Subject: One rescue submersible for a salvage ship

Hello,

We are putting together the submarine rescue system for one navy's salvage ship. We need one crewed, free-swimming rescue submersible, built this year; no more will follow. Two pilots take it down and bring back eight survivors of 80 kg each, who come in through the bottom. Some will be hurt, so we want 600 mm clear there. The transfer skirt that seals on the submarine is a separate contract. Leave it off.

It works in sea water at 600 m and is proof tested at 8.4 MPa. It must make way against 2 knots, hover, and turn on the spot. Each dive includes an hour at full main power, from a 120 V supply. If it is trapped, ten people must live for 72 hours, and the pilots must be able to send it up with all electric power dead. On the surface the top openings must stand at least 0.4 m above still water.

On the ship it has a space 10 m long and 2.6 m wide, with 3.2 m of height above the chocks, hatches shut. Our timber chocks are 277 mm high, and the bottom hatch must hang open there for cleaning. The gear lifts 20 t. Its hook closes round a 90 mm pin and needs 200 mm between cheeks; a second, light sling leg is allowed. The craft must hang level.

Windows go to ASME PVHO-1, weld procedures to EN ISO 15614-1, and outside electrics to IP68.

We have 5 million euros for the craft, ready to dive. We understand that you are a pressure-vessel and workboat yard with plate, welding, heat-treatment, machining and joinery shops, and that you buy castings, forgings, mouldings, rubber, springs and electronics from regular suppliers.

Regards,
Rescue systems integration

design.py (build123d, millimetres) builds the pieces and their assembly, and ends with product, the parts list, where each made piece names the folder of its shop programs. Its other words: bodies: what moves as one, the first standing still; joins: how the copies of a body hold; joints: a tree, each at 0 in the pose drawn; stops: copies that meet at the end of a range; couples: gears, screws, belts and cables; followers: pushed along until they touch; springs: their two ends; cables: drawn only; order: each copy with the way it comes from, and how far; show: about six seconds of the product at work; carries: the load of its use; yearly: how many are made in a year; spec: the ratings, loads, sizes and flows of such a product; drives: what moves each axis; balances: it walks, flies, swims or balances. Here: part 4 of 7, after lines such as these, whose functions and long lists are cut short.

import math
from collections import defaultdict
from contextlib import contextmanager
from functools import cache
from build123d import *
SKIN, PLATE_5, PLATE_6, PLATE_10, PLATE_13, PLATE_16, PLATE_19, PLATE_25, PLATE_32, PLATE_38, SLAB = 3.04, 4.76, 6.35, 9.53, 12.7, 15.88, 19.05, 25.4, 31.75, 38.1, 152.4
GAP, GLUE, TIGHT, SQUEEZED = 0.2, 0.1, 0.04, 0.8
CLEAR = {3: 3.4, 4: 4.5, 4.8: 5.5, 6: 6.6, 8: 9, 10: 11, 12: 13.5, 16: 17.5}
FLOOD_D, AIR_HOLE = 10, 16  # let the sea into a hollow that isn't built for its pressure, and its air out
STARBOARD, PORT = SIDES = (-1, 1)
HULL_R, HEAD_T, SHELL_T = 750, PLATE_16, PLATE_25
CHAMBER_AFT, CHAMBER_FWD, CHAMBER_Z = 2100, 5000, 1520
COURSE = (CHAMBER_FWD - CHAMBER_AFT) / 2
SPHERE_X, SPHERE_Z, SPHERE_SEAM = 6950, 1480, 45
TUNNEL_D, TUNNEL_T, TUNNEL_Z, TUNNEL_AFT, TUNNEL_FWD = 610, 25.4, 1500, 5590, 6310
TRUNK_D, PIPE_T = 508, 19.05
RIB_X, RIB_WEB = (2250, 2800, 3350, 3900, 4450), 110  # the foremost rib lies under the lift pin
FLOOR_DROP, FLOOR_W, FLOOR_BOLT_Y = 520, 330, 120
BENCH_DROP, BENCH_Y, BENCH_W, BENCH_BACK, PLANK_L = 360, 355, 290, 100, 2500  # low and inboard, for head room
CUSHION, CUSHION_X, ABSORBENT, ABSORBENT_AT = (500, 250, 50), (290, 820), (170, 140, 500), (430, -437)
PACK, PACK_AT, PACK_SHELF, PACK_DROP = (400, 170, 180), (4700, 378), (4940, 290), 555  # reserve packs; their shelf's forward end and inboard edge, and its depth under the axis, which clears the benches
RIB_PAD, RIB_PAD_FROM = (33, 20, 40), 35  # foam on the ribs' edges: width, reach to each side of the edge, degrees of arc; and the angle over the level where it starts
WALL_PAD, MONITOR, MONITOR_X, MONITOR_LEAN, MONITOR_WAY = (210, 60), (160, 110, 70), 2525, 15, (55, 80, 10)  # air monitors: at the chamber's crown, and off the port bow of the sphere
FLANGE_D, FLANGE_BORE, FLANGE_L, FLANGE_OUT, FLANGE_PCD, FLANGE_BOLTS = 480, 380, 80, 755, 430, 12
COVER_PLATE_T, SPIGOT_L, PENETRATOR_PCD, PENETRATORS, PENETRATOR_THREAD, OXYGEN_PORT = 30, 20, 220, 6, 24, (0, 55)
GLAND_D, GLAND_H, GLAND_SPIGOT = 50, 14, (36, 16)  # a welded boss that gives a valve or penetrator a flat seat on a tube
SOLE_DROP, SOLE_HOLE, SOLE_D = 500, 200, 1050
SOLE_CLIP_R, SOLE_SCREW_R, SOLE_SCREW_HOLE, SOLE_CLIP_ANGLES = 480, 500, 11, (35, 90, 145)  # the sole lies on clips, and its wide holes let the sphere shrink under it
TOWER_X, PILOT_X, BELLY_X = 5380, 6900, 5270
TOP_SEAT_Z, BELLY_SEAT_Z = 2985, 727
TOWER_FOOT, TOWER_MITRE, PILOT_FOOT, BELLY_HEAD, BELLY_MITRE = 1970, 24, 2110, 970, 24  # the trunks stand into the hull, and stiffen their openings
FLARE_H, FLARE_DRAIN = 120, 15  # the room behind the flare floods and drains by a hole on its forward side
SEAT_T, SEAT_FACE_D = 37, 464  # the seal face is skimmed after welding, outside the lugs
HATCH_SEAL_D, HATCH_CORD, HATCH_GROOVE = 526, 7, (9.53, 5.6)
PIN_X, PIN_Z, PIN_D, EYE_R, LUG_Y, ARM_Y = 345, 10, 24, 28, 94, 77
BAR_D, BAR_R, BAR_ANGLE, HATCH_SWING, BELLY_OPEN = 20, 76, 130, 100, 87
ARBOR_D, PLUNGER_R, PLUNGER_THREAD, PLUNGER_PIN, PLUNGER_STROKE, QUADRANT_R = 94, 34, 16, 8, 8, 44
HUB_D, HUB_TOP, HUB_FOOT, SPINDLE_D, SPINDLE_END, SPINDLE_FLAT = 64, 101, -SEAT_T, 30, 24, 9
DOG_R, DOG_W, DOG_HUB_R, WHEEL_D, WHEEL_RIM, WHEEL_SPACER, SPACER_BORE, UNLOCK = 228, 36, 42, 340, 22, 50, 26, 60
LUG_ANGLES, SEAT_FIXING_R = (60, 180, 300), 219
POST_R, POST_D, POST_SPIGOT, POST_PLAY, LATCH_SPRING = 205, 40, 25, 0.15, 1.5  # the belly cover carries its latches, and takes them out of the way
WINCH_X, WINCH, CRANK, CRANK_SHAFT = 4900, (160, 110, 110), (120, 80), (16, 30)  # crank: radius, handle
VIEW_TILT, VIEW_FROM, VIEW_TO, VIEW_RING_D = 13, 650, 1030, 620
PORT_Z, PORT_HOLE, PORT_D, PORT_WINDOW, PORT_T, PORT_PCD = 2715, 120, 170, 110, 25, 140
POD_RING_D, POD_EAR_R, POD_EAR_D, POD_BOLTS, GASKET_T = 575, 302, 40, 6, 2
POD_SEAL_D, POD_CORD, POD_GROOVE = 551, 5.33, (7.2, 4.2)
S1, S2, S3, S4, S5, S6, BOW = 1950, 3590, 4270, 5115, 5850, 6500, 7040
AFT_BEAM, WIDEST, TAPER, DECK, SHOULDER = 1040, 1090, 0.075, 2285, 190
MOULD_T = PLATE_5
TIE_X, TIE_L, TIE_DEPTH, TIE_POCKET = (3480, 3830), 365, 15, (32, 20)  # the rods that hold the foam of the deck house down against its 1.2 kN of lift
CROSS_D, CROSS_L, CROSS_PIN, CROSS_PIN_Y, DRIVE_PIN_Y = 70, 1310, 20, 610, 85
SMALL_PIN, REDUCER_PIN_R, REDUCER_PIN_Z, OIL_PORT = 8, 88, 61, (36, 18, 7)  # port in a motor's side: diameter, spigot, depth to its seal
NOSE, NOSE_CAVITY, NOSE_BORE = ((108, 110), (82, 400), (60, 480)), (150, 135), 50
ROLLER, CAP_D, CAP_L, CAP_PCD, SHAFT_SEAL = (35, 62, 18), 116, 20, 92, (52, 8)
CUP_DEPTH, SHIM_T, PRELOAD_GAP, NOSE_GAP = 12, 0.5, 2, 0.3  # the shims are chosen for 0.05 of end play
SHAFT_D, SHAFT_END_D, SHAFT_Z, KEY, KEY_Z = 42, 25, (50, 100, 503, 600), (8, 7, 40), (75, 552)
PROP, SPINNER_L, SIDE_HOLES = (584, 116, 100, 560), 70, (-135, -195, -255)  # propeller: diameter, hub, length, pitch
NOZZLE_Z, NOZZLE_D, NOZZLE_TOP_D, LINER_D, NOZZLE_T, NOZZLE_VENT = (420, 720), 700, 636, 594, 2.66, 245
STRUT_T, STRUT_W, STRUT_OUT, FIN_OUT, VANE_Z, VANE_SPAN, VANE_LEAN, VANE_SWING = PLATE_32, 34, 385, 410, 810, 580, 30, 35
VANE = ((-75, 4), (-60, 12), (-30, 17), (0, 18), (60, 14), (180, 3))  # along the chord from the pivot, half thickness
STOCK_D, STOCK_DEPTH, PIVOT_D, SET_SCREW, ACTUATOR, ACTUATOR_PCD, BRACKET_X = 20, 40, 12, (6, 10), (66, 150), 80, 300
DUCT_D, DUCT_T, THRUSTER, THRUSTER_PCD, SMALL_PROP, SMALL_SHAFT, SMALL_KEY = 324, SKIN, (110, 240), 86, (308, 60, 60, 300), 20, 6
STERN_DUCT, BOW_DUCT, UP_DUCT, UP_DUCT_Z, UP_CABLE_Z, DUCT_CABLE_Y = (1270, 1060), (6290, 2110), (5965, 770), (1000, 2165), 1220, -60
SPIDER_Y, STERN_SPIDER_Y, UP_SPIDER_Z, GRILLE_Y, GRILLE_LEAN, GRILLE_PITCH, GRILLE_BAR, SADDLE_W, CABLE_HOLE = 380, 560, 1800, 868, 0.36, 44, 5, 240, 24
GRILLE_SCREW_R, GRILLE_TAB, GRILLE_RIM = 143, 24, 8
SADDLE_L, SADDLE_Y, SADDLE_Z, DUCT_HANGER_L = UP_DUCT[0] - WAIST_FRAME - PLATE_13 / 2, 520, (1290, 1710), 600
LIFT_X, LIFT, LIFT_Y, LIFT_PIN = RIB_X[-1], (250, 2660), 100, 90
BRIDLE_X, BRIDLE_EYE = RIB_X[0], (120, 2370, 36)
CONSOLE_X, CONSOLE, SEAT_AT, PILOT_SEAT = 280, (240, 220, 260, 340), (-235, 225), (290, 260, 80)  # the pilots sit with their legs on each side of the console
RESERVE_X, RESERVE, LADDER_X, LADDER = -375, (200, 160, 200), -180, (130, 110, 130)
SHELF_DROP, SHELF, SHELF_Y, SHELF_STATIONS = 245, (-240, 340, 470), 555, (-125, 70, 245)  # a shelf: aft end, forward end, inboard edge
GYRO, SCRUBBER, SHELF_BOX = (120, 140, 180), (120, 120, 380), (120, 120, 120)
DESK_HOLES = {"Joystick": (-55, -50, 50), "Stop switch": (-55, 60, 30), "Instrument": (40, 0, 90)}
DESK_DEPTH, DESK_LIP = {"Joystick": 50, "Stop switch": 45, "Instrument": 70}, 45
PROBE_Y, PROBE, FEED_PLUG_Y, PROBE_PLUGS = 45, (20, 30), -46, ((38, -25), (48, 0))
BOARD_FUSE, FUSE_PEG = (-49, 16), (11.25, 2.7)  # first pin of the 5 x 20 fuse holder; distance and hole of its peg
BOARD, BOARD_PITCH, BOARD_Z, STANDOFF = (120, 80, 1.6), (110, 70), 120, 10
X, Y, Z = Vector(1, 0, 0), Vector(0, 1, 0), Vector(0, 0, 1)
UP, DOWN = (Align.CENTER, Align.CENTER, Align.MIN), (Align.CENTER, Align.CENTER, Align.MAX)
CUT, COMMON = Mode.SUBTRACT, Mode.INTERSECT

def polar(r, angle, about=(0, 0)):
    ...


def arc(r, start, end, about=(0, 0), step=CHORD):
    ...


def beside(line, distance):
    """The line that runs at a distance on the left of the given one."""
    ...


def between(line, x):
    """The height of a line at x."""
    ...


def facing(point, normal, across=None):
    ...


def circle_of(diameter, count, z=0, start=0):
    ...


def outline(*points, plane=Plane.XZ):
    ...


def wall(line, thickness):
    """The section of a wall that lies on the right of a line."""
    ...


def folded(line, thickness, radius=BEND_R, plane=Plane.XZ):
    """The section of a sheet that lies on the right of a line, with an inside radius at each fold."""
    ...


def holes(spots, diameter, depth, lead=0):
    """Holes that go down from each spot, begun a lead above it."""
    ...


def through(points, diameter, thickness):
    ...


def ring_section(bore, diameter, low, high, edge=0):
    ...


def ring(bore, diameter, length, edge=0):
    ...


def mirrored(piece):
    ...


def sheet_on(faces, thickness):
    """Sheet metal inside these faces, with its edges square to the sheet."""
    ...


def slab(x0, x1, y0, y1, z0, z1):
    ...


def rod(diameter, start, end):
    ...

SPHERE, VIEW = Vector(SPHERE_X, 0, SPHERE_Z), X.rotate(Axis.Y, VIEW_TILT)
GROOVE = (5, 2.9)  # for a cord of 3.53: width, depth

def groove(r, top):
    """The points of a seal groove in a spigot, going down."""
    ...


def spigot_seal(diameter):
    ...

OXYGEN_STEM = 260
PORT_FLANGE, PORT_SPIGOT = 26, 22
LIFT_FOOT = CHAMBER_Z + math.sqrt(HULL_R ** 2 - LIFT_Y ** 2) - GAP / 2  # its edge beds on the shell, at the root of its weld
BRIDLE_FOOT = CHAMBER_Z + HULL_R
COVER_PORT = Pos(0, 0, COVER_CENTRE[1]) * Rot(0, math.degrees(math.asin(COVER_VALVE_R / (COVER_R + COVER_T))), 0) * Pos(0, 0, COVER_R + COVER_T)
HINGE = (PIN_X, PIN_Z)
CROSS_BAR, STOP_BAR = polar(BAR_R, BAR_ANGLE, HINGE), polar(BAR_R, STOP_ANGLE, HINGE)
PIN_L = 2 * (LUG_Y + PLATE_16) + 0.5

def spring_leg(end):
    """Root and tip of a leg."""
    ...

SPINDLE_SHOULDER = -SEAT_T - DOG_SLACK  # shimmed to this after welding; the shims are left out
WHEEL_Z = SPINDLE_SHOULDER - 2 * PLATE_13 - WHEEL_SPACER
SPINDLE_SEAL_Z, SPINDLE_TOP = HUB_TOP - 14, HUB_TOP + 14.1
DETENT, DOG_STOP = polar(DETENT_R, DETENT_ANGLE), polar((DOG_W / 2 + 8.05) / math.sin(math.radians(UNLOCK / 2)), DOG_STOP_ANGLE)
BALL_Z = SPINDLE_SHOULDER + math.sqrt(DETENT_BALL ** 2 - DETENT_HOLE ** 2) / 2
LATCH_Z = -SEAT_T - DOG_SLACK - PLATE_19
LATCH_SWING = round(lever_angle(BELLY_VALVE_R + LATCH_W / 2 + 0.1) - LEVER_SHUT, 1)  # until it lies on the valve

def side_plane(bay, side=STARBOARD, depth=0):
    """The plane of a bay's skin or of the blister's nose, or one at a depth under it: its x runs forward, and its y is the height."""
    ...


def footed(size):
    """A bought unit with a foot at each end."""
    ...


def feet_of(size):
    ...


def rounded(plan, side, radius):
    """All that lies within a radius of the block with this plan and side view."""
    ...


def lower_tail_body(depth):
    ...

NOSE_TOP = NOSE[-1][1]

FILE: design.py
def make_roller_cone():
    return ring(ROLLER[0], 46, ROLLER[2])


def make_roller_cup():
    return ring(46.4, ROLLER[1], ROLLER[2])


KEY_TIGHT = 0.03  # the keyway is P9


def key_outline(z, more=0):
    with BuildSketch(Plane.YZ.offset(SHAFT_END_D / 2 - 4)) as sketch:
        with Locations((0, z)):
            SlotOverall(KEY[2], KEY[0] - KEY_TIGHT + more, rotation=90)
    return sketch.sketch


def make_propeller_shaft():
    (tip, low, high, top), end, journal, body = SHAFT_Z, SHAFT_END_D / 2, ROLLER[0] / 2 + 0.01, SHAFT_D / 2
    under, over = NOSE_CAVITY[1] + CUP_DEPTH + ROLLER[2], NOSE_TOP - CUP_DEPTH - ROLLER[2]
    with BuildPart() as part:
        revolve(outline((0, tip), (end - 1, tip), (end, tip + 1), (end, low), (journal - 1, low), (journal, low + 1), (journal, under), (body, under), (body, over), (journal, over),
                        (journal, high - 1), (journal - 1, high), (end, high), (end, top - 1), (end - 1, top), (0, top)), Axis.Z)
        for z in KEY_Z:
            extrude(key_outline(z), 10, dir=X, mode=CUT)  # DIN 6885, 8 x 7
        holes([Pos(0, 0, top)], 10, 26)
    return part.part


def make_key():
    with BuildPart() as part:
        extrude(key_outline(0, KEY_TIGHT), KEY[1], dir=X)
    return part.part


PROP_BORE, SMALL_PROP_BORE = (SHAFT_END_D + 0.02, KEY[0], SHAFT_END_D / 2 + 3.3), (SMALL_SHAFT + 0.02, SMALL_KEY, SMALL_SHAFT / 2 + 2.8)  # bore and keyway, DIN 6885


def blade_stations(size):
    """Radius, half the width round the hub, half the height, and half the thickness along z, at root and tip."""
    diameter, hub, length, pitch = size
    high = length / 2 - 9
    return [(r, high * 2 * math.pi * r / pitch, high, diameter * thick) for r, thick in ((hub / 2 - 8, 0.028), (diameter / 2, 0.007))]


def propeller_casting(size):
    diameter, hub, length, _ = size
    with BuildPart() as blade:
        for r, wide, high, thick in blade_stations(size):
            with BuildSketch(Plane.YZ.offset(r)):
                with Locations((0, length / 2)):
                    Polygon((-wide, -high - 2), (0, -thick), (wide, high - 2), (wide, high + 2), (0, thick), (-wide, 2 - high), align=None)
        loft(ruled=True)
        Cylinder(diameter / 2 - 1, length, align=UP, mode=COMMON)
    with BuildPart() as part:
        Cylinder(hub / 2, length, align=UP)
        with PolarLocations(0, 4):
            add(blade.part)
    return part.part


def propeller(size, bore, key, key_top):
    with BuildPart() as part:
        add(propeller_casting(size))
        Cylinder(bore / 2, size[2], align=UP, mode=CUT)
        add(slab(0, key_top, -key / 2, key / 2, 0, size[2]), mode=CUT)
    return part.part


def make_propeller():
    return propeller(PROP, *PROP_BORE)


def make_spinner():
    r = PROP[1] / 2
    with BuildPart() as part:
        revolve(outline((CLEAR[10] / 2, 0), (r, 0), (r - 3, 20), (r - 12, 42), (r - 26, SPINNER_L - 9), (r - 38, SPINNER_L), (10, SPINNER_L), (10, 20), (CLEAR[10] / 2, 20)), Axis.Z)
    return part.part


NOZZLE_FOOT = NOZZLE_Z[0] + PLATE_5
LINER_OUT = LINER_D / 2 + NOZZLE_T
NOZZLE_LINE = [(LINER_OUT - 30, 0), *arc(8, -90, -6, (NOZZLE_TOP_D / 2 - NOZZLE_T - 9, 8), 12), (NOZZLE_D / 2 - NOZZLE_T - 1, NOZZLE_Z[1] - NOZZLE_FOOT - NOZZLE_T - 0.1)]


def make_nozzle_shell():
    """Its z runs from the outlet toward the inlet."""
    with BuildPart() as part:
        revolve(wall(NOZZLE_LINE, NOZZLE_T), Axis.Z)
        Cylinder(LINER_OUT + GAP / 2, 40, mode=CUT)
        (r0, z0), (r1, z1) = NOZZLE_LINE[-2:]
        r = between([(z0, r0), (z1, r1)], NOZZLE_VENT)
        holes([facing((0, side * r, NOZZLE_VENT), (0, side * (z1 - z0), r0 - r1)) for side in SIDES], FLOOD_D, 1, NOZZLE_T + 1)
    return part.part


def make_nozzle_liner():
    with BuildPart() as part:
        revolve(ring_section(LINER_D, 2 * LINER_OUT, 0, NOZZLE_Z[1] - NOZZLE_FOOT), Axis.Z, 359.8)
    return part.part


def make_nozzle_lip():
    with BuildPart() as part:
        add(ring(LINER_D, NOZZLE_D, PLATE_5))
        holes(circle_of((LINER_D + NOZZLE_D) / 2, 4, PLATE_5, 45), FLOOD_D, PLATE_5)
    return part.part


def on_nose(z):
    return between([(height, r) for r, height in NOSE], z) + 0.05, z


def strut_outline():
    return on_nose(165), on_nose(118), (NOZZLE_D / 2, NOZZLE_Z[0] - 12), (NOZZLE_D / 2, NOZZLE_Z[0]), (NOZZLE_D / 2 - STRUT_W - 2, NOZZLE_Z[0])


def make_fore_strut():
    with BuildPart() as part:
        extrude(outline(*strut_outline()), STRUT_T / 2, both=True)
    return part.part


PIVOT_LOCK = facing((VANE_SPAN / 2 + 30, STRUT_T / 2, VANE_Z), Y)  # a set screw holds the pivot pin


def make_aft_strut():
    """It goes on past the nozzle and carries the vane's pivot."""
    root_top, root_low, _, rim, under = strut_outline()
    rim, inner = (rim[0] + GAP / 2, rim[1]), VANE_SPAN / 2 + 4
    with BuildPart() as part:
        extrude(outline(root_top, root_low, (STRUT_OUT, NOZZLE_Z[0] + 10), (STRUT_OUT, VANE_Z - 30), (STRUT_OUT - 35, VANE_Z + 22), (inner, VANE_Z + 22), (inner, VANE_Z - 22),
                        (rim[0], VANE_Z - 70), rim, under), STRUT_T / 2, both=True)
        holes([facing((inner, 0, VANE_Z), -X)], PIVOT_D, STRUT_OUT - inner)
        holes([PIVOT_LOCK], SET_SCREW[0], STRUT_T / 2)
    return part.part


def make_nozzle_fin():
    slope = [(z, r) for r, z in beside(NOZZLE_LINE, -NOZZLE_T)[-2:]]
    low, top = NOZZLE_FOOT + 2, NOZZLE_Z[1]
    edge = [(between(slope, top - NOZZLE_T - z) + 0.15, z) for z in (top, low)]
    with BuildPart() as part:
        extrude(outline(*edge, (FIN_OUT - 20, low), (FIN_OUT, low + 30), (FIN_OUT, top)), PLATE_6 / 2, both=True)
    return part.part


ACTUATOR_FLANGE = ACTUATOR_PCD + 14
ACTUATOR_BOLTS = [polar(ACTUATOR_PCD / 2, angle) for angle in (45, 135, 225, 315)]


def make_actuator_bracket():
    with BuildPart() as part:
        with BuildSketch():
            Circle(ACTUATOR_FLANGE / 2)
            Rectangle(ACTUATOR_FLANGE, VANE_Z - NOZZLE_Z[1], align=(Align.CENTER, Align.MAX))
            Circle(STOCK_D / 2 + 2, mode=CUT)
        extrude(amount=PLATE_6)
        through(ACTUATOR_BOLTS, 6, PLATE_6)
    return part.part


def make_vane_actuator():
    r, length, bore, flange = ACTUATOR[0] / 2, ACTUATOR[1], STOCK_D / 2 + 0.05, ACTUATOR_FLANGE / 2
    with BuildPart() as part:
        revolve(outline((bore, 0), (flange, 0), (flange, 6), (r, 6), (r, 60), (r - 6, 66), (r - 6, length), (0, length), (0, 30), (bore, 30)), Axis.Z)
        through(ACTUATOR_BOLTS, CLEAR[6], 6)
    return part.part


STOCK_L = BRACKET_X + PLATE_6 - VANE_SPAN / 2 + STOCK_DEPTH - 2
VANE_PIN_X = VANE_SPAN / 2 - 20


def make_actuator_shaft():
    with BuildPart() as part:
        revolve(ring_section(0, STOCK_D, -STOCK_L, 29.9, 0.5), Axis.Z)
        holes([facing((STOCK_D / 2, 0, VANE_PIN_X - BRACKET_X - PLATE_6), X)], SMALL_PIN, STOCK_D)
    return part.part


def vane_section():
    return outline(*[(half, z) for z, half in VANE], *[(-half, z) for z, half in VANE[::-1]], plane=Plane.YZ)


def make_vane():
    with BuildPart() as part:
        extrude(vane_section(), VANE_SPAN / 2, both=True)
        holes([facing((way * VANE_SPAN / 2, 0, 0), X * way) for way in (-1, 1)], STOCK_D, STOCK_DEPTH)
        holes([facing((VANE_PIN_X, 20, 0), Y)], SMALL_PIN, 40)
    return part.part


def make_vane_bush():
    with BuildPart() as part:
        revolve(outline((PIVOT_D / 2 + 0.05, -30), (STOCK_D / 2 - 0.5, -30), (STOCK_D / 2 + 0.025, -29), (STOCK_D / 2 + 0.025, 0), (14, 0), (14, 3.5), (PIVOT_D / 2 + 0.05, 3.5)), Axis.Z)
    return part.part


def side_foot():
    """The foot of a unit that is screwed to a motor housing's side; z points away from it, and its spigot seals the port."""
    r, length, seal_at = OIL_PORT[0] / 2 - 0.05, *OIL_PORT[1:]
    with BuildPart() as part:
        Box(SIDE_HOLES[0] - SIDE_HOLES[2] + 24, OIL_PORT[0] + 8, 5, align=UP)
        revolve(outline((0, 0), (r, 0), *groove(r, -seal_at), (r, 1 - length), (r - 1, -length), (0, -length)), Axis.Z)
        through([(z - SIDE_HOLES[1], 0) for z in SIDE_HOLES[::2]], CLEAR[8], 5)
    return part.part


def make_port_seal():
    return spigot_seal(OIL_PORT[0])


def make_compensator():
    """A spring-loaded oil bladder; it lies beside its foot."""
    with BuildPart() as part:
        add(side_foot())
        Box(60, 30, 56, align=UP)
        with Locations(facing((35, 52, 56), -X)):
            Cylinder(42, 170, align=UP)
            Cylinder(14, 210, align=UP)
    return part.part


def make_terminal_box():
    with BuildPart() as part:
        Box(96, 64, 44, align=UP)
        add(side_foot())
    return part.part


# ---------------------------------------------------------------- tunnel thrusters

def duct(centre, room):
    """A rolled tunnel across the craft, whose ends follow the skin."""
    x, z = centre
    tube = Face.revolve(Edge.make_line((x, -WIDEST, z + DUCT_D / 2), (x, WIDEST, z + DUCT_D / 2)), 359.6, Axis((x, 0, z), Y))
    tube = tube.rotate(Axis((x, 0, z), Y), 0.2)
    skin = (tube & room) - rod(CABLE_HOLE, (x, DUCT_CABLE_Y, z), (x, DUCT_CABLE_Y, z - DUCT_D))
    outward = skin.faces()[0].normal_at(Vector(x + DUCT_D / 2, 0, z)).X > 0
    with BuildPart() as part:
        add(sheet_on(skin.faces(), DUCT_T if outward else -DUCT_T))
    return part.part


def both_sides(half):
    half = half & slab(0, 2 * BOW, -2 * WIDEST, 0, 0, 2 * DECK)
    return half + mirrored(half)


def make_stern_duct():
    return duct(STERN_DUCT, both_sides(lower_tail_body(MOULD_T + 3)))


def make_bow_duct():
    plane = side_plane("fore", depth=SHOULDER)
    (x0, y0), (x1, y1) = ((p.X, p.Y) for p in (plane.from_local_coords((x, 0)) for x in (S5, BOW)))
    room = rounded([(x0, y0), (x1, y1), (x1, -y1), (x0, -y0)], [(x0, 1500), (x1, 1500), (x1, DECK - SHOULDER), (x0, DECK - SHOULDER)], SHOULDER - SKIN - 2)
    return duct(BOW_DUCT, room)


def make_upright_duct():
    with BuildPart() as part:
        revolve(ring_section(DUCT_D - 2 * DUCT_T, DUCT_D, 0, UP_DUCT_Z[1] - UP_DUCT_Z[0]), Axis.Z, 359.6)
        holes([facing((-DUCT_D / 2, 0, UP_CABLE_Z - UP_DUCT_Z[0]), -X)], CABLE_HOLE, 2 * DUCT_T, 1)
    return part.part


HANGER_SPAN = math.dist(STERN_DUCT, (CHAMBER_AFT, CHAMBER_Z))


def make_duct_hanger():
    """A web along the stern duct; its x runs from the duct's axis to the middle of the aft head."""
    with BuildPart() as part:
        with BuildSketch():
            with Locations((DUCT_D / 2, 0)):
                Rectangle(HANGER_SPAN / 4, DUCT_HANGER_L, align=(Align.MIN, Align.CENTER))
            with Locations((HANGER_SPAN, 0)):
                Circle(HULL_R + GAP / 4, mode=CUT)
        extrude(amount=PLATE_13 / 2, both=True)
    return part.part


DUCT_BORE = DUCT_D - 2 * DUCT_T - GAP
THRUSTER_BOLTS = [polar(THRUSTER_PCD / 2, angle) for angle in (45, 135, 225, 315)]
SMALL_HUB_Z = PLATE_6 + 10
SMALL_TIP = SMALL_HUB_Z + SMALL_PROP[2] - 1


def make_motor_spider():
    with BuildPart() as part:
        with BuildSketch():
            Circle(THRUSTER[0] / 2 + 3)
            with PolarLocations(0, 3, 90):
                Rectangle(DUCT_D, 34, align=(Align.MIN, Align.CENTER))
            Circle(DUCT_BORE / 2, mode=COMMON)
            Circle(25.2, mode=CUT)
        extrude(amount=PLATE_6)
        through(THRUSTER_BOLTS, CLEAR[6], PLATE_6)
    return part.part


def make_grommet():
    with BuildPart() as part:
        revolve(outline((6.5, -8), (CABLE_HOLE / 2 - 1, -8), (CABLE_HOLE / 2, -5), (CABLE_HOLE / 2, 0), (16, 0), (16, 2), (13, 4), (6.5, 4)), Axis.Z)
    return part.part


def make_thruster_motor():
    r, length = THRUSTER[0] / 2, THRUSTER[1]
    with BuildPart() as part:
        revolve(outline((14.05, 5), (25, 5), (25, 0), (r, 0), (r, 50 - length), (r - 10, 20 - length), (r - 30, -length), (0, -length), (0, -30), (14.05, -30)), Axis.Z)
        holes([Pos(*spot, 0) for spot in THRUSTER_BOLTS], 6, 14)
    return part.part


def make_thruster_shaft():
    r, top = SMALL_SHAFT / 2, SMALL_TIP
    with BuildPart() as part:
        revolve(outline((0, -29.9), (14, -29.9), (14, SMALL_HUB_Z), (r, SMALL_HUB_Z), (r, top), (0, top)), Axis.Z)
        add(slab(0, r + 2.5, -SMALL_KEY / 2, SMALL_KEY / 2, SMALL_HUB_Z + 8, top - 8))
        holes([Pos(0, 0, top)], 10, 26)
    return part.part


def make_thruster_propeller():
    return propeller(SMALL_PROP, *SMALL_PROP_BORE)


GRILLE_SCREWS = [(way * GRILLE_SCREW_R, 0) for way in (-1, 1)]


def make_grille():
    count = int(DUCT_BORE // GRILLE_PITCH)
    with BuildPart() as part:
        with BuildSketch():
            Circle(DUCT_BORE / 2)
            with BuildSketch(mode=CUT):
                with GridLocations(GRILLE_PITCH, GRILLE_PITCH, count, count) as grid:
                    spots = [spot for spot in grid.local_locations if spot.position.length < DUCT_BORE / 2 - 10]
                with Locations(*spots):
                    Rectangle(GRILLE_PITCH - GRILLE_BAR, GRILLE_PITCH - GRILLE_BAR)
                Circle(DUCT_BORE / 2 - GRILLE_RIM, mode=COMMON)
                with Locations(*GRILLE_SCREWS):
                    Rectangle(GRILLE_TAB, GRILLE_PITCH, mode=CUT)
        extrude(amount=SKIN)
        through(GRILLE_SCREWS, CLEAR[6], SKIN)
    return part.part


def make_grille_ring():
    """Is welded into the duct; the grille is screwed to its two tabs, and the propeller passes between them."""
    with BuildPart() as part:
        with BuildSketch():
            Circle(DUCT_BORE / 2)
            with BuildSketch(mode=CUT):
                Circle(SMALL_PROP[0] / 2)
                with Locations(*GRILLE_SCREWS):
                    Rectangle(GRILLE_TAB, GRILLE_TAB, mode=CUT)
        extrude(amount=PLATE_6)
        through(GRILLE_SCREWS, 6, PLATE_6)
    return part.part


# ---------------------------------------------------------------- cabins

PLANK_X = RIB_X[2]
PLANK_BOLTS = [x - PLANK_X for x in RIB_X[::2]]
FLOOR_UNITS = [("Scrubber", -1000, SCRUBBER), ("Ladder", 1185, LADDER)]


def make_floor_plank():
    with BuildPart() as part:
        Box(PLANK_L, FLOOR_W, PLATE_6, align=UP)
        through([(x, side * FLOOR_BOLT_Y) for x in PLANK_BOLTS for side in SIDES], CLEAR[8], PLATE_6)
        through([(x, y) for _, x, size in FLOOR_UNITS for y, _ in feet_of(size)], 8, PLATE_6)
    return part.part


def make_bench():
    half = BENCH_W / 2
    with BuildPart() as part:
        extrude(folded([(-half, PLATE_5), (half - PLATE_5, PLATE_5), (half - PLATE_5, BENCH_BACK)], PLATE_5, 8, Plane.YZ), PLANK_L / 2, both=True)
        through([(x, 0) for x in PLANK_BOLTS], CLEAR[8], PLATE_5)
    return part.part


def make_pack_shelf():
    fwd, inboard = PACK_SHELF
    with BuildPart() as part:
        add(slab(RIB_X[-1] + PLATE_13 / 2, fwd, inboard, math.sqrt((HULL_R - SHELL_T) ** 2 - PACK_DROP ** 2) - GAP / 2, 0, PLATE_6))
        through([(PACK_AT[0] + x, PACK_AT[1]) for x, _ in feet_of(PACK)], 8, PLATE_6)
    return part.part


def make_reserve_pack():
    return footed(PACK)


def make_rib_pad():
    """Foam that grips the edge of a rib beside the survivors' heads; z = 0 is the middle of the rib."""
    (width, reach, turn), edge = RIB_PAD, HULL_R - SHELL_T - GAP - RIB_WEB
    half, slot = width / 2, (PLATE_13 + GAP) / 2
    with BuildPart() as part:
        revolve(outline((edge - reach, -half), (edge + reach, -half), (edge + reach, -slot), (edge - GLUE, -slot), (edge - GLUE, slot), (edge + reach, slot),
                        (edge + reach, half), (edge - reach, half)), Axis.Z, turn)
    return part.part


def make_wall_pad():
    """Is welded inside the hull, so that no screw goes into its wall; it carries an air monitor or the winch. Its sides lie on the chamber's shell, its round ends on the sphere."""
    with BuildPart() as part:
        with BuildSketch():
            Rectangle(*WALL_PAD)
            Circle(WALL_PAD[0] / 2, mode=COMMON)
        extrude(amount=-PLATE_13)
        holes([Pos(*spot) for spot in feet_of(MONITOR)], 8, PLATE_13)
    return part.part


def crown_pad(x, lean=0):
    return Pos(x, 0, CHAMBER_Z) * Rot(180 - lean, 0, 0) * Pos(0, 0, PLATE_13 + GAP / 4 - math.sqrt((HULL_R - SHELL_T) ** 2 - (WALL_PAD[1] / 2) ** 2))


WINCH_PAD, CHAMBER_PAD = crown_pad(WINCH_X), crown_pad(MONITOR_X, MONITOR_LEAN)
SPHERE_PAD = facing(SPHERE, -Vector(MONITOR_WAY)) * Pos(0, 0, PLATE_13 + GAP / 4 - math.sqrt((HULL_R - HEAD_T) ** 2 - (WALL_PAD[0] / 2) ** 2))


def make_air_monitor():
    return footed(MONITOR)


def cushion(size):
    with BuildPart() as part:
        Box(*size, align=UP)
        chamfer(part.edges().group_by(Axis.Z)[-1], 15)
    return part.part


def make_bench_cushion():
    return cushion(CUSHION)


def make_pilot_seat():
    return cushion(PILOT_SEAT)


CONSOLE_FEET = [(way * (CONSOLE[0] / 2 + 20), side * 70) for way in (-1, 1) for side in SIDES]
SOLE_UNITS = [("Emergency battery", RESERVE_X, RESERVE, 0), ("Ladder", LADDER_X, LADDER, 90)]
SHELF_UNITS = {PORT: ("Scrubber", "Ballast panel", "Telephone"), STARBOARD: ("Gyrocompass", "Hand pump", "Sonar screen")}
SOLE_SCREWS = [polar(SOLE_SCREW_R, side * angle) for side in SIDES for angle in SOLE_CLIP_ANGLES]


def make_sole_clip():
    with BuildPart() as part:
        with BuildSketch():
            Circle(HULL_R - HEAD_T - 0.3)
            with Locations((SOLE_CLIP_R, -SOLE_DROP)):
                Rectangle(HULL_R, HULL_R, align=(Align.MIN, Align.MAX), mode=COMMON)
        extrude(amount=PLATE_16)
        holes([facing((SOLE_SCREW_R, -SOLE_DROP, PLATE_16 / 2), Y)], 8, 16)
    return part.part


def make_cabin_sole():
    tapped = [(CONSOLE_X + x, y) for x, y in CONSOLE_FEET]
    tapped += [polar(foot, angle, (x, 0)) for _, x, size, angle in SOLE_UNITS for foot, _ in feet_of(size)]
    with BuildPart() as part:
        add(ring(SOLE_HOLE, SOLE_D, PLATE_6))
        through(SOLE_SCREWS, SOLE_SCREW_HOLE, PLATE_6)
        through(tapped, 8, PLATE_6)
    return part.part


def make_side_shelf():
    aft, fwd, inboard = SHELF
    with BuildPart() as part:
        Cylinder(math.sqrt((HULL_R - HEAD_T) ** 2 - SHELF_DROP ** 2) - 0.4, PLATE_6, align=UP)
        add(slab(aft, fwd, inboard, HULL_R, 0, PLATE_6), mode=COMMON)
        through([(x + foot, SHELF_Y) for x in SHELF_STATIONS for foot, _ in feet_of(SHELF_BOX)], 8, PLATE_6)
    return part.part


DESK = facing((0, 0, (CONSOLE[2] + CONSOLE[3]) / 2), (CONSOLE[2] - CONSOLE[3], 0, CONSOLE[0]), (CONSOLE[0], 0, CONSOLE[3] - CONSOLE[2]))
BOARD_WALL = facing((-CONSOLE[0] / 2, 0, BOARD_Z), X, Y)
BOARD_HOLES = [(way * BOARD_PITCH[0] / 2, side * BOARD_PITCH[1] / 2) for way in (-1, 1) for side in SIDES]


def bezel_screws(diameter):
    return [(0, side * (diameter / 2 + 9)) for side in SIDES]


def make_console():
    length, width, near, far = CONSOLE
    half = length / 2
    with BuildPart() as part:
        extrude(folded([(-half - 36, SKIN), (-half, SKIN), (-half, near), (half, far), (half, far - DESK_LIP)], SKIN), width / 2, both=True)
        through(CONSOLE_FEET, CLEAR[8], SKIN)
        for x, y, diameter in DESK_HOLES.values():
            holes([DESK * Pos(x, y, 0)], diameter + 1, SKIN)
            holes([DESK * Pos(x + u, y + v, 0) for u, v in bezel_screws(diameter)], 4, SKIN)
        holes([BOARD_WALL * Pos(*spot, SKIN) for spot in BOARD_HOLES], 4.2, SKIN)
    return part.part


def make_console_back():
    length, width, _, far = CONSOLE
    with BuildPart() as part:
        extrude(folded([(length / 2, far - DESK_LIP), (length / 2, SKIN), (length / 2 + 36, SKIN)], SKIN), width / 2, both=True)
        through(CONSOLE_FEET, CLEAR[8], SKIN)
        holes([facing((length / 2, 20 * column, BOARD_Z + 20 * row), X) for column in range(-2, 3) for row in (-1, 0, 1)], 10, 2 * SKIN, SKIN + 1)  # for the buzzer
    return part.part


def make_bilge_probe():
    return ring(0, *PROBE, 2)


def panel_unit(name, top):
    diameter, depth = DESK_HOLES[name][2], DESK_DEPTH[name]
    with BuildPart() as part:
        with BuildSketch():
            RectangleRounded(diameter + 8, diameter + 32, 6)
        extrude(amount=3)
        revolve(outline((0, -depth), (diameter / 2, -depth), (diameter / 2, 3), *top), Axis.Z)
        through(bezel_screws(diameter), CLEAR[4], 3)
    return part.part


def make_joystick():
    return panel_unit("Joystick", [(8, 35), (8, 70), (15, 80), (15, 115), (0, 120)])


def make_stop_switch():
    return panel_unit("Stop switch", [(10, 3), (10, 18), (18, 18), (18, 26), (12, 32), (0, 32)])


def make_instrument():
    return panel_unit("Instrument", [(45, 12), (41, 12), (41, 9), (0, 9)])


def make_alarm_board():
    with BuildPart() as part:
        Box(*BOARD, align=UP)
        through(BOARD_HOLES, 3.2, BOARD[2])
        through([(BOARD_FUSE[0] + FUSE_PEG[0], BOARD_FUSE[1])], FUSE_PEG[1], BOARD[2])
    return part.part


def make_standoff():
    return ring(3, 4.2, STANDOFF)


def make_emergency_battery():
    return footed(RESERVE)


def make_ladder():
    return footed(LADDER)


def make_absorbent():
    return footed(ABSORBENT)


def make_telephone():
    return footed(SHELF_BOX)


def make_ballast_panel():
    return footed(SHELF_BOX)

def make_sonar_screen():
    return footed(SHELF_BOX)


def make_hand_pump():
    with BuildPart() as part:
        add(footed(SHELF_BOX))
        Cylinder(8, SHELF_BOX[2] + 220, align=UP)
    return part.part


def make_gyrocompass():
    with BuildPart() as part:
        add(footed((*GYRO[:2], 60)))
        revolve(outline((0, 60), (54, 60), (54, GYRO[2] - 30), (40, GYRO[2]), (0, GYRO[2])), Axis.Z)
    return part.part


def make_scrubber():
    with BuildPart() as part:
        add(footed((*SCRUBBER[:2], 80)))
        Cylinder(52, SCRUBBER[2], align=UP)
    return part.part


# ---------------------------------------------------------------- standard parts, all stainless A4

HEADS = {"ISO7380": {6: (10.5, 3.3, 4), 8: (14, 4.4, 5)}, "ISO4762": {3: (5.5, 3, 2.5), 4: (7, 4, 3), 6: (10, 6, 5), 8: (13, 8, 6), 10: (16, 10, 8), 12: (18, 12, 10)},
         "ISO4017": {10: (16, 6.4, 0), 12: (18, 7.5, 0), 16: (24, 10, 0)}, "TAPPING": {4.8: (9.1, 4, 0)}}
SCREW_KINDS = {"Panel screw": ("ISO7380", 8, 12), "Button screw": ("ISO7380", 8, 16), "Shell screw": ("ISO7380", 6, 16), "Cover screw": ("TAPPING", 4.8, 13), "Pod bolt": ("ISO4762", 12, 35),
               "Plate bolt": ("ISO4017", 12, 50), "Hanger bolt": ("ISO4017", 16, 30), "Hub bolt": ("ISO4017", 10, 25), "Ring screw": ("ISO4762", 10, 30), "Spinner screw": ("ISO4762", 10, 40),
               "Cap screw": ("ISO4762", 8, 120), "Nose screw": ("ISO4762", 8, 35), "Unit screw": ("ISO4762", 8, 16), "Port screw": ("ISO4762", 8, 20), "Motor screw": ("ISO4762", 6, 16),
               "Bearing screw": ("ISO4762", 6, 25), "Desk screw": ("ISO4762", 4, 8), "Board screw": ("ISO4762", 3, 8), "Short screw": ("ISO4762", 6, 12),
               "Cleat screw": ("ISO7380", 6, 10), "Grille screw": ("ISO7380", 6, 10), "Tow bolt": ("ISO4017", 16, 40), "Flap screw": ("TAPPING", 4.8, 19)}


def make_screw(name):
    standard, d, length = SCREW_KINDS[name]
    head, high, socket = HEADS[standard][d]
    r = head / 2
    tip = [(0.5, -length), (d / 2, 3.8 - length)] if standard == "TAPPING" else [(d / 2 - 0.4, -length), (d / 2, 0.4 - length)]
    crown = {"ISO7380": [(r, 0.15 * high), (0.85 * r, 0.5 * high), (0.42 * r, high)], "TAPPING": [(r, 0.55 * high), (0.67 * r, high)]}.get(standard, [(r, 0.9 * high), (0.9 * r, high)])
    with BuildPart() as part:
        revolve(outline((0, -length), *tip, (d / 2, 0), (r - 0.1 * (not socket), 0), *([(r - 0.1, high)] if standard == "ISO4017" else crown), (0, high)), Axis.Z)
        if standard == "ISO4017":
            with BuildSketch():
                RegularPolygon(r, 6, major_radius=False)
            extrude(amount=high)
        if socket:
            with BuildSketch(Plane.XY.offset(high)):
                RegularPolygon(socket / 2, 6, major_radius=False)
            extrude(amount=-0.55 * high, mode=CUT)
    return part.part


def make_set_screw():
    diameter, length = SET_SCREW
    with BuildPart() as part:
        revolve(outline((0, 0), (diameter / 2, 0), (diameter / 2, 0.6 - length), (diameter / 2 - 0.6, -length), (0, -length)), Axis.Z)
        with BuildSketch():
            RegularPolygon(1.5, 6, major_radius=False)
        extrude(amount=-3.5, mode=CUT)
    return part.part


def make_cross_pin():
    return ring(0, CROSS_PIN, 100, 2)


def make_vane_pin():
    return ring(0, SMALL_PIN, 30, 0.8)


def make_reducer_pin():
    return make_vane_pin()


def make_pivot_pin():
    with BuildPart() as part:
        add(ring(0, PIVOT_D + 0.02, 100, 1))
        holes([facing((0, 0, 0), -Z)], 6, 12)  # for the puller
    return part.part


WASHER_T = 1.6


def make_shell_washer():
    return ring(6.4, 12, WASHER_T)


def make_button_washer():
    return ring(8.4, 16, WASHER_T)


TIE_WASHER = (8.4, 24, 2)


def make_tie_washer():
    return ring(*TIE_WASHER)


def make_tie_rod():
    with BuildPart() as part:
        revolve(outline((0, 0), (4, 0), (4, 0.6 - TIE_L), (3.4, -TIE_L), (0, -TIE_L)), Axis.Z)
    return part.part


def make_tie_nut():
    with BuildPart() as part:
        with BuildSketch():
            RegularPolygon(6.5, 6, major_radius=False)
        extrude(amount=9.2)
        revolve(outline((4, 0), (6.5, 0), (7.6, 0.85), (7.6, 5.95), (6.5, 6.8), (6.1, 6.8), (5.2, 9.2), (4, 9.2)), Axis.Z, mode=COMMON)
    return part.part


# ---------------------------------------------------------------- how the craft goes together

PLACES, BODIES, ORDER, JOINS, JOINTS, STOPS, DRIVES, COUPLES, FOLLOWERS, SPRINGS = defaultdict(list), defaultdict(list, hull=[]), [], [], [], [], [], [], [], []
STAGES = [(Location(), "hull", ORDER)]
SIDE_NAME = {STARBOARD: "starboard", PORT: "port"}
HERE, OVER = Location(), Rot(180, 0, 0)


def numbers(vector):
    return [round(value, 4) + 0.0 for value in vector]


def world(point=(0, 0, 0)):
    return numbers((STAGES[-1][0] * Pos(point)).position)


def heading(way, place=HERE):
    place = STAGES[-1][0] * place
    return (place * Pos(way)).position - place.position


def way_in(moves, place=HERE):
    """A move is a vector, or a length along the piece's own z; they lead from its place outward."""
    path = [heading(move) if isinstance(move, Vector) else heading(Z * move, place) for move in moves]
    if len(path) > 1:
        return {"path": [numbers(move) for move in path]}
    return {"from": numbers(path[0].normalized()), "travel": round(path[0].length)} if path else {}


def put(name, places=HERE, *moves, body=None, with_last=False, **joins):
    """Copies of a piece, with their step of assembly and their joins. Gives the name of the copy, or of each."""
    frame, carrier, steps = STAGES[-1]
    copies = []
    for place in places if isinstance(places, list) else [places]:
        PLACES[name].append(frame * place)
        copy, step = f"{name}-{len(PLACES[name])}", way_in(moves, place)
        BODIES[body or carrier].append(copy)
        if with_last or copies and step == {key: value for key, value in steps[-1].items() if key != "put"}:
            steps[-1]["put"].append(copy)
        else:
            steps.append({"put": [copy], **step})
        JOINS.extend([copy, other, kind] for kind, others in joins.items() for other in (others if isinstance(others, list) else [others]))
        copies.append(copy)
    return copies if isinstance(places, list) else copies[0]


@contextmanager
def at(place=HERE, body=None, steps=None):
    frame, carrier, outer = STAGES[-1]
    STAGES.append((frame * place, body or carrier, outer if steps is None else steps))
    yield
    STAGES.pop()


@contextmanager
def group(name, *moves, place=HERE, body=None):
    """What is built on the bench and then goes in as one."""
    steps = []
    with at(place, body, steps):
        yield
    STAGES[-1][2].extend([{"group": name, "steps": steps}, {"put": ["@" + name], **way_in(moves, place)}])


def hinge(name, on, point, axis, **more):
    JOINTS.append({"name": name, "type": "hinge", "on": on, "moves": name, "at": world(point), "axis": numbers(heading(axis)), **more})


def drive(joint, by, rated, peak, speed, **more):
    DRIVES.append({"joint": joint, "by": by, "rated": rated, "peak": peak, "speed": speed, **more})


def lengthwise(x, y=0, z=0, way=1):
    """The piece's z runs along the craft, and its y up."""
    return Plane((x, y, z), x_dir=Y * way, z_dir=X * way).location


def thwart(x, side, thickness, y=0, z=0):
    """A plate across the craft, whose x runs outboard."""
    return lengthwise(x - side * thickness / 2, y, z, side)


def fore_and_aft(y, thickness=0, x=0, z=0):
    """An upright plate along the craft, with its middle at y."""
    return Plane((x, y + thickness / 2, z), x_dir=X, z_dir=-Y).location


def spots(points, z):
    return [Pos(*point, z) for point in points]


def handed(name, side):
    return name if side == STARBOARD else "Port " + name.lower()


def turned(side):
    return Rot(0, 0, 180 * (side == STARBOARD))


def belly_latches(name, cover, valve, shut):
    for k, angle in enumerate(LUG_ANGLES, 1):
        joint = f"belly latch {k}"
        with at(Rot(0, 0, angle) * Pos(POST_R, 0, LATCH_Z)):
            put("Latch post", HERE, -150, weld=cover)
            spring = put("Latch spring", Pos(0, 0, PLATE_19), -60)
            latch = put("Latch", Rot(0, 0, LATCH_SWING), -60, body=joint)
            put("End washer", Pos(0, 0, -PLATE_5), -30)
            put("Hub bolt", Pos(0, 0, -PLATE_5) * OVER, 60)
            hinge(joint, name, (0, 0, 0), Z, range=[-LATCH_SWING, 0], holds_by=[spring, latch], after={name: shut})
        STOPS.extend([{"joint": joint, "at": 0, "between": [latch, valve]}, {"joint": joint, "at": -LATCH_SWING, "between": [latch, HULL["belly trunk"]]}])


def detent(name, hub, spider):
    """Gives the ball, and the screw that stops the dogs."""
    put("Detent plate", Pos(0, 0, HUB_FOOT), -100, weld=hub)
    stop = put("Ring screw", Pos(*DOG_STOP, HUB_FOOT) * OVER, 60)
    put("Detent body", Pos(*DETENT, HUB_FOOT), Z * 20, Y * -50, Z * -150)
    ball = put("Detent ball", Pos(*DETENT, BALL_Z), body=f"{name} detent", with_last=True)
    JOINTS.append({"name": f"{name} detent", "type": "slide", "on": name, "moves": f"{name} detent", "at": world((*DETENT, BALL_Z)), "axis": numbers(heading(Z)), "range": [0, 2.5]})
    FOLLOWERS.append({"joint": f"{name} detent", "between": [ball, spider], "toward": -1})
    return ball, stop


def hatch_seat(name, trunk, piece="Hatch seat"):
    """Seat and hinge lugs are welded to their trunk, and the seal face is then skimmed."""
    with group(f"{name} seat", 200):
        seat = put(piece, weld=trunk)
        lugs = put("Hinge lug", [fore_and_aft(side * (LUG_Y + PLATE_16 / 2), PLATE_16) for side in SIDES], X * 150, weld=seat)
        stop = put("Stop bar", fore_and_aft(0, 2 * LUG_Y, *STOP_BAR), X * 150, weld=lugs)
    HULL[name] = seat, stop


def hold_open(name, lock):
    with at(facing((PIN_X + PLUNGER_R, LUG_Y + PLATE_16, PIN_Z), Y)):
        case = put("Plunger body", HERE, 100)
        pin = put("Plunger pin", body=f"{name} plunger", with_last=True)
        JOINTS.append({"name": f"{name} plunger", "type": "slide", "on": "hull", "moves": f"{name} plunger", "at": world(), "axis": numbers(heading(-Z)), "range": [0, PLUNGER_STROKE],
                       "holds_by": [pin, case], "after": {lock: UNLOCK, name: HATCH_SWING}})
    STOPS.extend({"joint": f"{name} plunger", "at": end, "between": [pin, case]} for end in (0, PLUNGER_STROKE))


def hatch(name, opened=0, dogs=True, sprung=False):
    """Seal, cover and dogs come when the welding near them is done."""
    (seat, stop), spring = HULL[name], None
    put("Hatch seal" if dogs else "Belly seal", Pos(0, 0, HATCH_CORD / 2 - HATCH_GROOVE[1]), 700, glue=seat)
    if sprung:
        with group(f"{name} spring", Z.rotate(Axis.Y, -25) * 200):
            spring = put("Hatch spring", fore_and_aft(0, 0, *HINGE))
            put("Spring arbor", fore_and_aft(0, 2 * ARM_Y - 1, *HINGE), 200)
    pivot, lock = Pos(PIN_X, 0, PIN_Z), f"{name} dogs"
    if dogs:  # wheel and dogs go in between the lugs, and a fitter inside holds them for the spindle
        put("Handwheel", Pos(0, 0, WHEEL_Z), 800, body=lock)
        with group(lock, 800, place=Pos(0, 0, SPINDLE_SHOULDER - PLATE_13), body=lock):
            spider = put("Dog spider")
            spacer = put("Wheel spacer", Pos(0, 0, -WHEEL_SPACER), -100, weld=spider)
            put("Dog rib", [Rot(0, 0, angle) * fore_and_aft(0, PLATE_16) for angle in LUG_ANGLES], Z * -100, weld=[spider, spacer])
        STAGES[-1][2][-1]["turn"] = {"at": world(), "axis": numbers(heading(Z)), "angle": UNLOCK}
    with group(f"{name} cover", *([Z * 60, Z * 700] if opened else [Z * 700]), place=pivot * Rot(0, opened, 0) * pivot.inverse(), body=name):
        rim = put("Cover ring")
        cover = put("Hatch cover" if dogs else "Belly cover", HERE, 100, weld=rim)
        hub = put("Hatch hub", HERE, 200, weld=cover)
        arms = put("Hinge arm", [fore_and_aft(side * (ARM_Y + PLATE_16 / 2), PLATE_16) for side in SIDES], Z * 150, weld=[cover, rim])
        put("Cross bar", fore_and_aft(0, 2 * ARM_Y, *CROSS_BAR), Z * 150, weld=arms)
        if dogs:
            put("Gland boss", COVER_PORT * Pos(0, 0, GLAND_H), 80, weld=cover)
            ball, dog_stop = detent(name, hub, spider)
            put("Cover valve", COVER_PORT * Pos(0, 0, GLAND_H), 120)
        else:
            belly_latches(name, cover, put("Equalising valve", HERE, -250, weld=hub), -opened)
    pin = fore_and_aft(0, PIN_L, *HINGE)
    away = [] if opened else [Z * 800]
    put("Hinge pin", pin, 400 if opened else PIN_L + 2, *away)
    for end in (pin * Pos(0, 0, PIN_L), pin * OVER):
        put("End washer", end, 30, *away)
        put("Hub bolt", end * Pos(0, 0, PLATE_5), 60, *away)
    more = {}
    if dogs:
        with at(body=lock):
            with group(f"{name} spindle", 700):
                put("Spindle")
                put("Spindle seal", Pos(0, 0, SPINDLE_SEAL_Z - GROOVE[0] / 2), -250)
            put("Spindle washer", Pos(0, 0, WHEEL_Z - PLATE_10), -1200)
            put("Ring screw", Pos(0, 0, WHEEL_Z - PLATE_10) * OVER, 1200)
        more = {"after": {lock: UNLOCK}}
    hinge(name, "hull", (PIN_X, 0, PIN_Z), Y, range=[-opened, HATCH_SWING - opened], holds_by="hand", **more)
    STOPS.extend([{"joint": name, "at": HATCH_SWING - opened, "between": [arms[0], stop]}, {"joint": name, "at": -opened, "between": [rim, seat]}])
    if dogs:
        hinge(lock, name, (0, 0, 0), Z, range=[0, UNLOCK], holds_by=[ball, spider])
        STOPS.extend({"joint": lock, "at": end, "between": [spider, dog_stop]} for end in (0, UNLOCK))
    if spring:
        hold_open(name, lock)
        tips = [world((fore_and_aft(0, 0, *HINGE) * Pos(spring_leg(end)[1])).position) for end in (0, 1)]
        SPRINGS.append({"copy": spring, "from": ["hull", tips[0]], "to": [name, tips[1]]})


def viewport(name, seat, pcd, count, screw, retainer_t):
    put(name, HERE, 200)
    put(f"{seat} gasket", HERE, 100)
    put(f"{seat} retainer", Pos(0, 0, SQUEEZED * GASKET_T), 100)
    put(screw, circle_of(pcd, count, SQUEEZED * GASKET_T + retainer_t), 80)


def penetrator_plate(name, place, units):
    """The gauge is screwed in from inside, with its port toward the sea."""
    inside = Pos(0, 0, -COVER_PLATE_T - SPIGOT_L) * OVER
    with at(place):
        with group(name, OXYGEN_STEM + 100):
            plate = put("Penetrator plate")
            put("Plate seal", Pos(0, 0, POD_GROOVE[1] - POD_CORD / 2), -60)
            for unit, port in zip(units, circle_of(PENETRATOR_PCD, PENETRATORS, COVER_PLATE_T)):
                put(unit, port * inside if unit == "Depth gauge" else port, 80)
            put("Oxygen gland", Pos(*OXYGEN_PORT, COVER_PLATE_T), 80)
            put("Oxygen valve", Pos(*OXYGEN_PORT, COVER_PLATE_T) * inside, 80)
            if "Depth gauge" in units:  # the plate is the bottom of the sphere's bilge
                put("Bilge probe", Pos(0, -PROBE_Y, COVER_PLATE_T) * inside, 80, glue=plate)
        put("Plate bolt", circle_of(FLANGE_PCD, FLANGE_BOLTS, COVER_PLATE_T, 15), 100)


AFT_FLANGE, SPHERE_FLANGE = facing((CHAMBER_AFT - FLANGE_OUT, 0, CHAMBER_Z), -X), facing(SPHERE - Z * FLANGE_OUT, -Z)
VIEWPORT = facing(SPHERE + VIEW * (VIEW_TO + PLATE_38 + 10), VIEW)
TOWER_PORT = facing((TOWER_X - TRUNK_D / 2 - PORT_FLANGE, 0, PORT_Z), -X)
SOLE_TOP, SHELF_TOP = SPHERE_Z - SOLE_DROP + PLATE_6, SPHERE_Z - SHELF_DROP + PLATE_6
DOOR_SEAT, BELLY_SEAT = facing((TUNNEL_AFT - SEAT_T, 0, TUNNEL_Z), -X, Y), facing((BELLY_X, 0, BELLY_SEAT_Z), -Z)
TOP_SEATS = {"tower hatch": Pos(TOWER_X, 0, TOP_SEAT_Z), "pilot hatch": Pos(PILOT_X, 0, TOP_SEAT_Z)}
HULL = {}


def petals(name, way, welded_to):
    pair = [put(handed(name, side), HERE, (way + Y * side) * 300, weld=others) for side, others in zip(SIDES, welded_to)]
    JOINS.append([*pair, "weld"])
    return pair


def pressure_hull():
    shell = []
    for course, start in enumerate((CHAMBER_AFT, CHAMBER_AFT + COURSE)):
        for half in (0, 180):
            place = lengthwise(start, 0, CHAMBER_Z) * Rot(0, 0, half + 90 * (1 - course))
            shell.append(put("Belly plate" if course and half else "Shell plate", place, *([heading(Y * 900, place)] if shell else []), weld=list(shell)))
    for x in RIB_X[::-1]:
        put("Rib", thwart(x, PORT, PLATE_13, z=CHAMBER_Z), X * (CHAMBER_AFT - 100 - x), weld=shell[:2] if x < CHAMBER_AFT + COURSE else shell[2:])
    put("Wall pad", WINCH_PAD, 20, X * 400, weld=shell[2])
    put("Wall pad", CHAMBER_PAD, 200, X * -700, weld=shell[1])
    for side in SIDES:
        put("Pack shelf", Pos(0, 0, CHAMBER_Z - PACK_DROP) * (HERE if side == PORT else Pos(0, 0, PLATE_6) * OVER), X * 600, weld=[shell[3], "Rib-1"])
    aft_head = put("Aft head", lengthwise(CHAMBER_AFT, 0, CHAMBER_Z), -200, weld=shell[:2])
    put("Hull flange", AFT_FLANGE, 200, weld=aft_head)
    with group("fore head", X * 400):
        with at(Pos(CHAMBER_FWD, 0, CHAMBER_Z)):
            keel = petals("Head keel", -Z, [shell[3]] * 2)
            crown = petals("Head crown", Z, keel)
        JOINS.extend([half, shell[2], "weld"] for half in crown)
        with group("tunnel", X * -1400):
            tunnel = put("Tunnel", lengthwise(TUNNEL_AFT, 0, TUNNEL_Z), weld=keel + crown)
            with at(DOOR_SEAT):
                hatch_seat("tunnel door", tunnel)
        with group("belly trunk", Z * -400):  # it gets its seat on the bench, and is welded through from inside the head
            belly = HULL["belly trunk"] = put("Belly trunk", Pos(BELLY_X, 0, BELLY_SEAT_Z + SEAT_T), weld=[*keel, shell[3]])
            with at(BELLY_SEAT):
                hatch_seat("belly hatch", belly, "Belly seat")
        with group("tower", Z * 600):
            tower = put("Tower trunk", Pos(TOWER_X, 0, TOWER_FOOT), weld=crown)
            put("Tower flare", Pos(TOWER_X, 0, TOP_SEAT_Z - SEAT_T - FLARE_H), 300, weld=tower)
            put("Port seat", TOWER_PORT, 150, weld=tower)
            with at(TOP_SEATS["tower hatch"]):
                hatch_seat("tower hatch", tower)
        with at(DOOR_SEAT):
            hatch("tunnel door")
    with group("sphere", X * 400):
        pole = (-X).rotate(Axis.Y, SPHERE_SEAM)
        with at(Pos(SPHERE)):
            lower = petals("Sphere keel", -pole, [[], []])
            for side, half in zip(SIDES, lower):
                put("Sole clip", [Rot(0, 0, side * angle) * fore_and_aft(0, PLATE_16) for angle in SOLE_CLIP_ANGLES], Z * 100, pole * 1500, weld=half)
            put("Cabin sole", Pos(0, 0, -SOLE_DROP), Z * 100, pole * 1500)
            for side, half in zip(SIDES, lower):
                put("Side shelf", Pos(0, 0, -SHELF_DROP) if side == PORT else Pos(0, 0, PLATE_6 - SHELF_DROP) * OVER, Y * -side * 100, pole * 1500, weld=half)
            put("Wall pad", Pos(-SPHERE) * SPHERE_PAD, 200, pole * 1500, weld=lower[1])
            upper = petals("Sphere crown", pole, [[half, tunnel] for half in lower])
        put("Hull flange", SPHERE_FLANGE, 200, weld=lower)
        trunk = put("Viewport trunk", facing(SPHERE + VIEW * VIEW_FROM, VIEW), 300, weld=lower)
        collar = put("Viewport ring", facing(SPHERE + VIEW * VIEW_TO, VIEW), 100, weld=trunk)
        put("Window seat", VIEWPORT, 200, weld=collar)
        with group("pilots' trunk", Z * 600):
            trunk = put("Pilot trunk", Pos(PILOT_X, 0, PILOT_FOOT), weld=upper)
            with at(TOP_SEATS["pilot hatch"]):
                hatch_seat("pilot hatch", trunk)
    lugs = put("Lift lug", [fore_and_aft(side * (LIFT_Y + PLATE_19 / 2), PLATE_19, LIFT_X, LIFT_FOOT) for side in SIDES], Z * 200, weld=shell[2])
    put("Lift pin", fore_and_aft(0, 2 * (LIFT_Y + PLATE_19 + 10), LIFT_X, LIFT[1] - 90), 400, weld=lugs)
    put("Bridle eye", fore_and_aft(0, PLATE_19, BRIDLE_X, BRIDLE_FOOT), Z * 200, weld=shell[:2])
    HULL.update(shell=shell, aft_head=aft_head, tunnel=tunnel, upper=upper, lower=lower)


def plating(x, side):
    """The shell plates that a frame lies on."""
    return HULL["shell"][2:] if x > CHAMBER_AFT + COURSE else HULL["shell"][side == PORT]
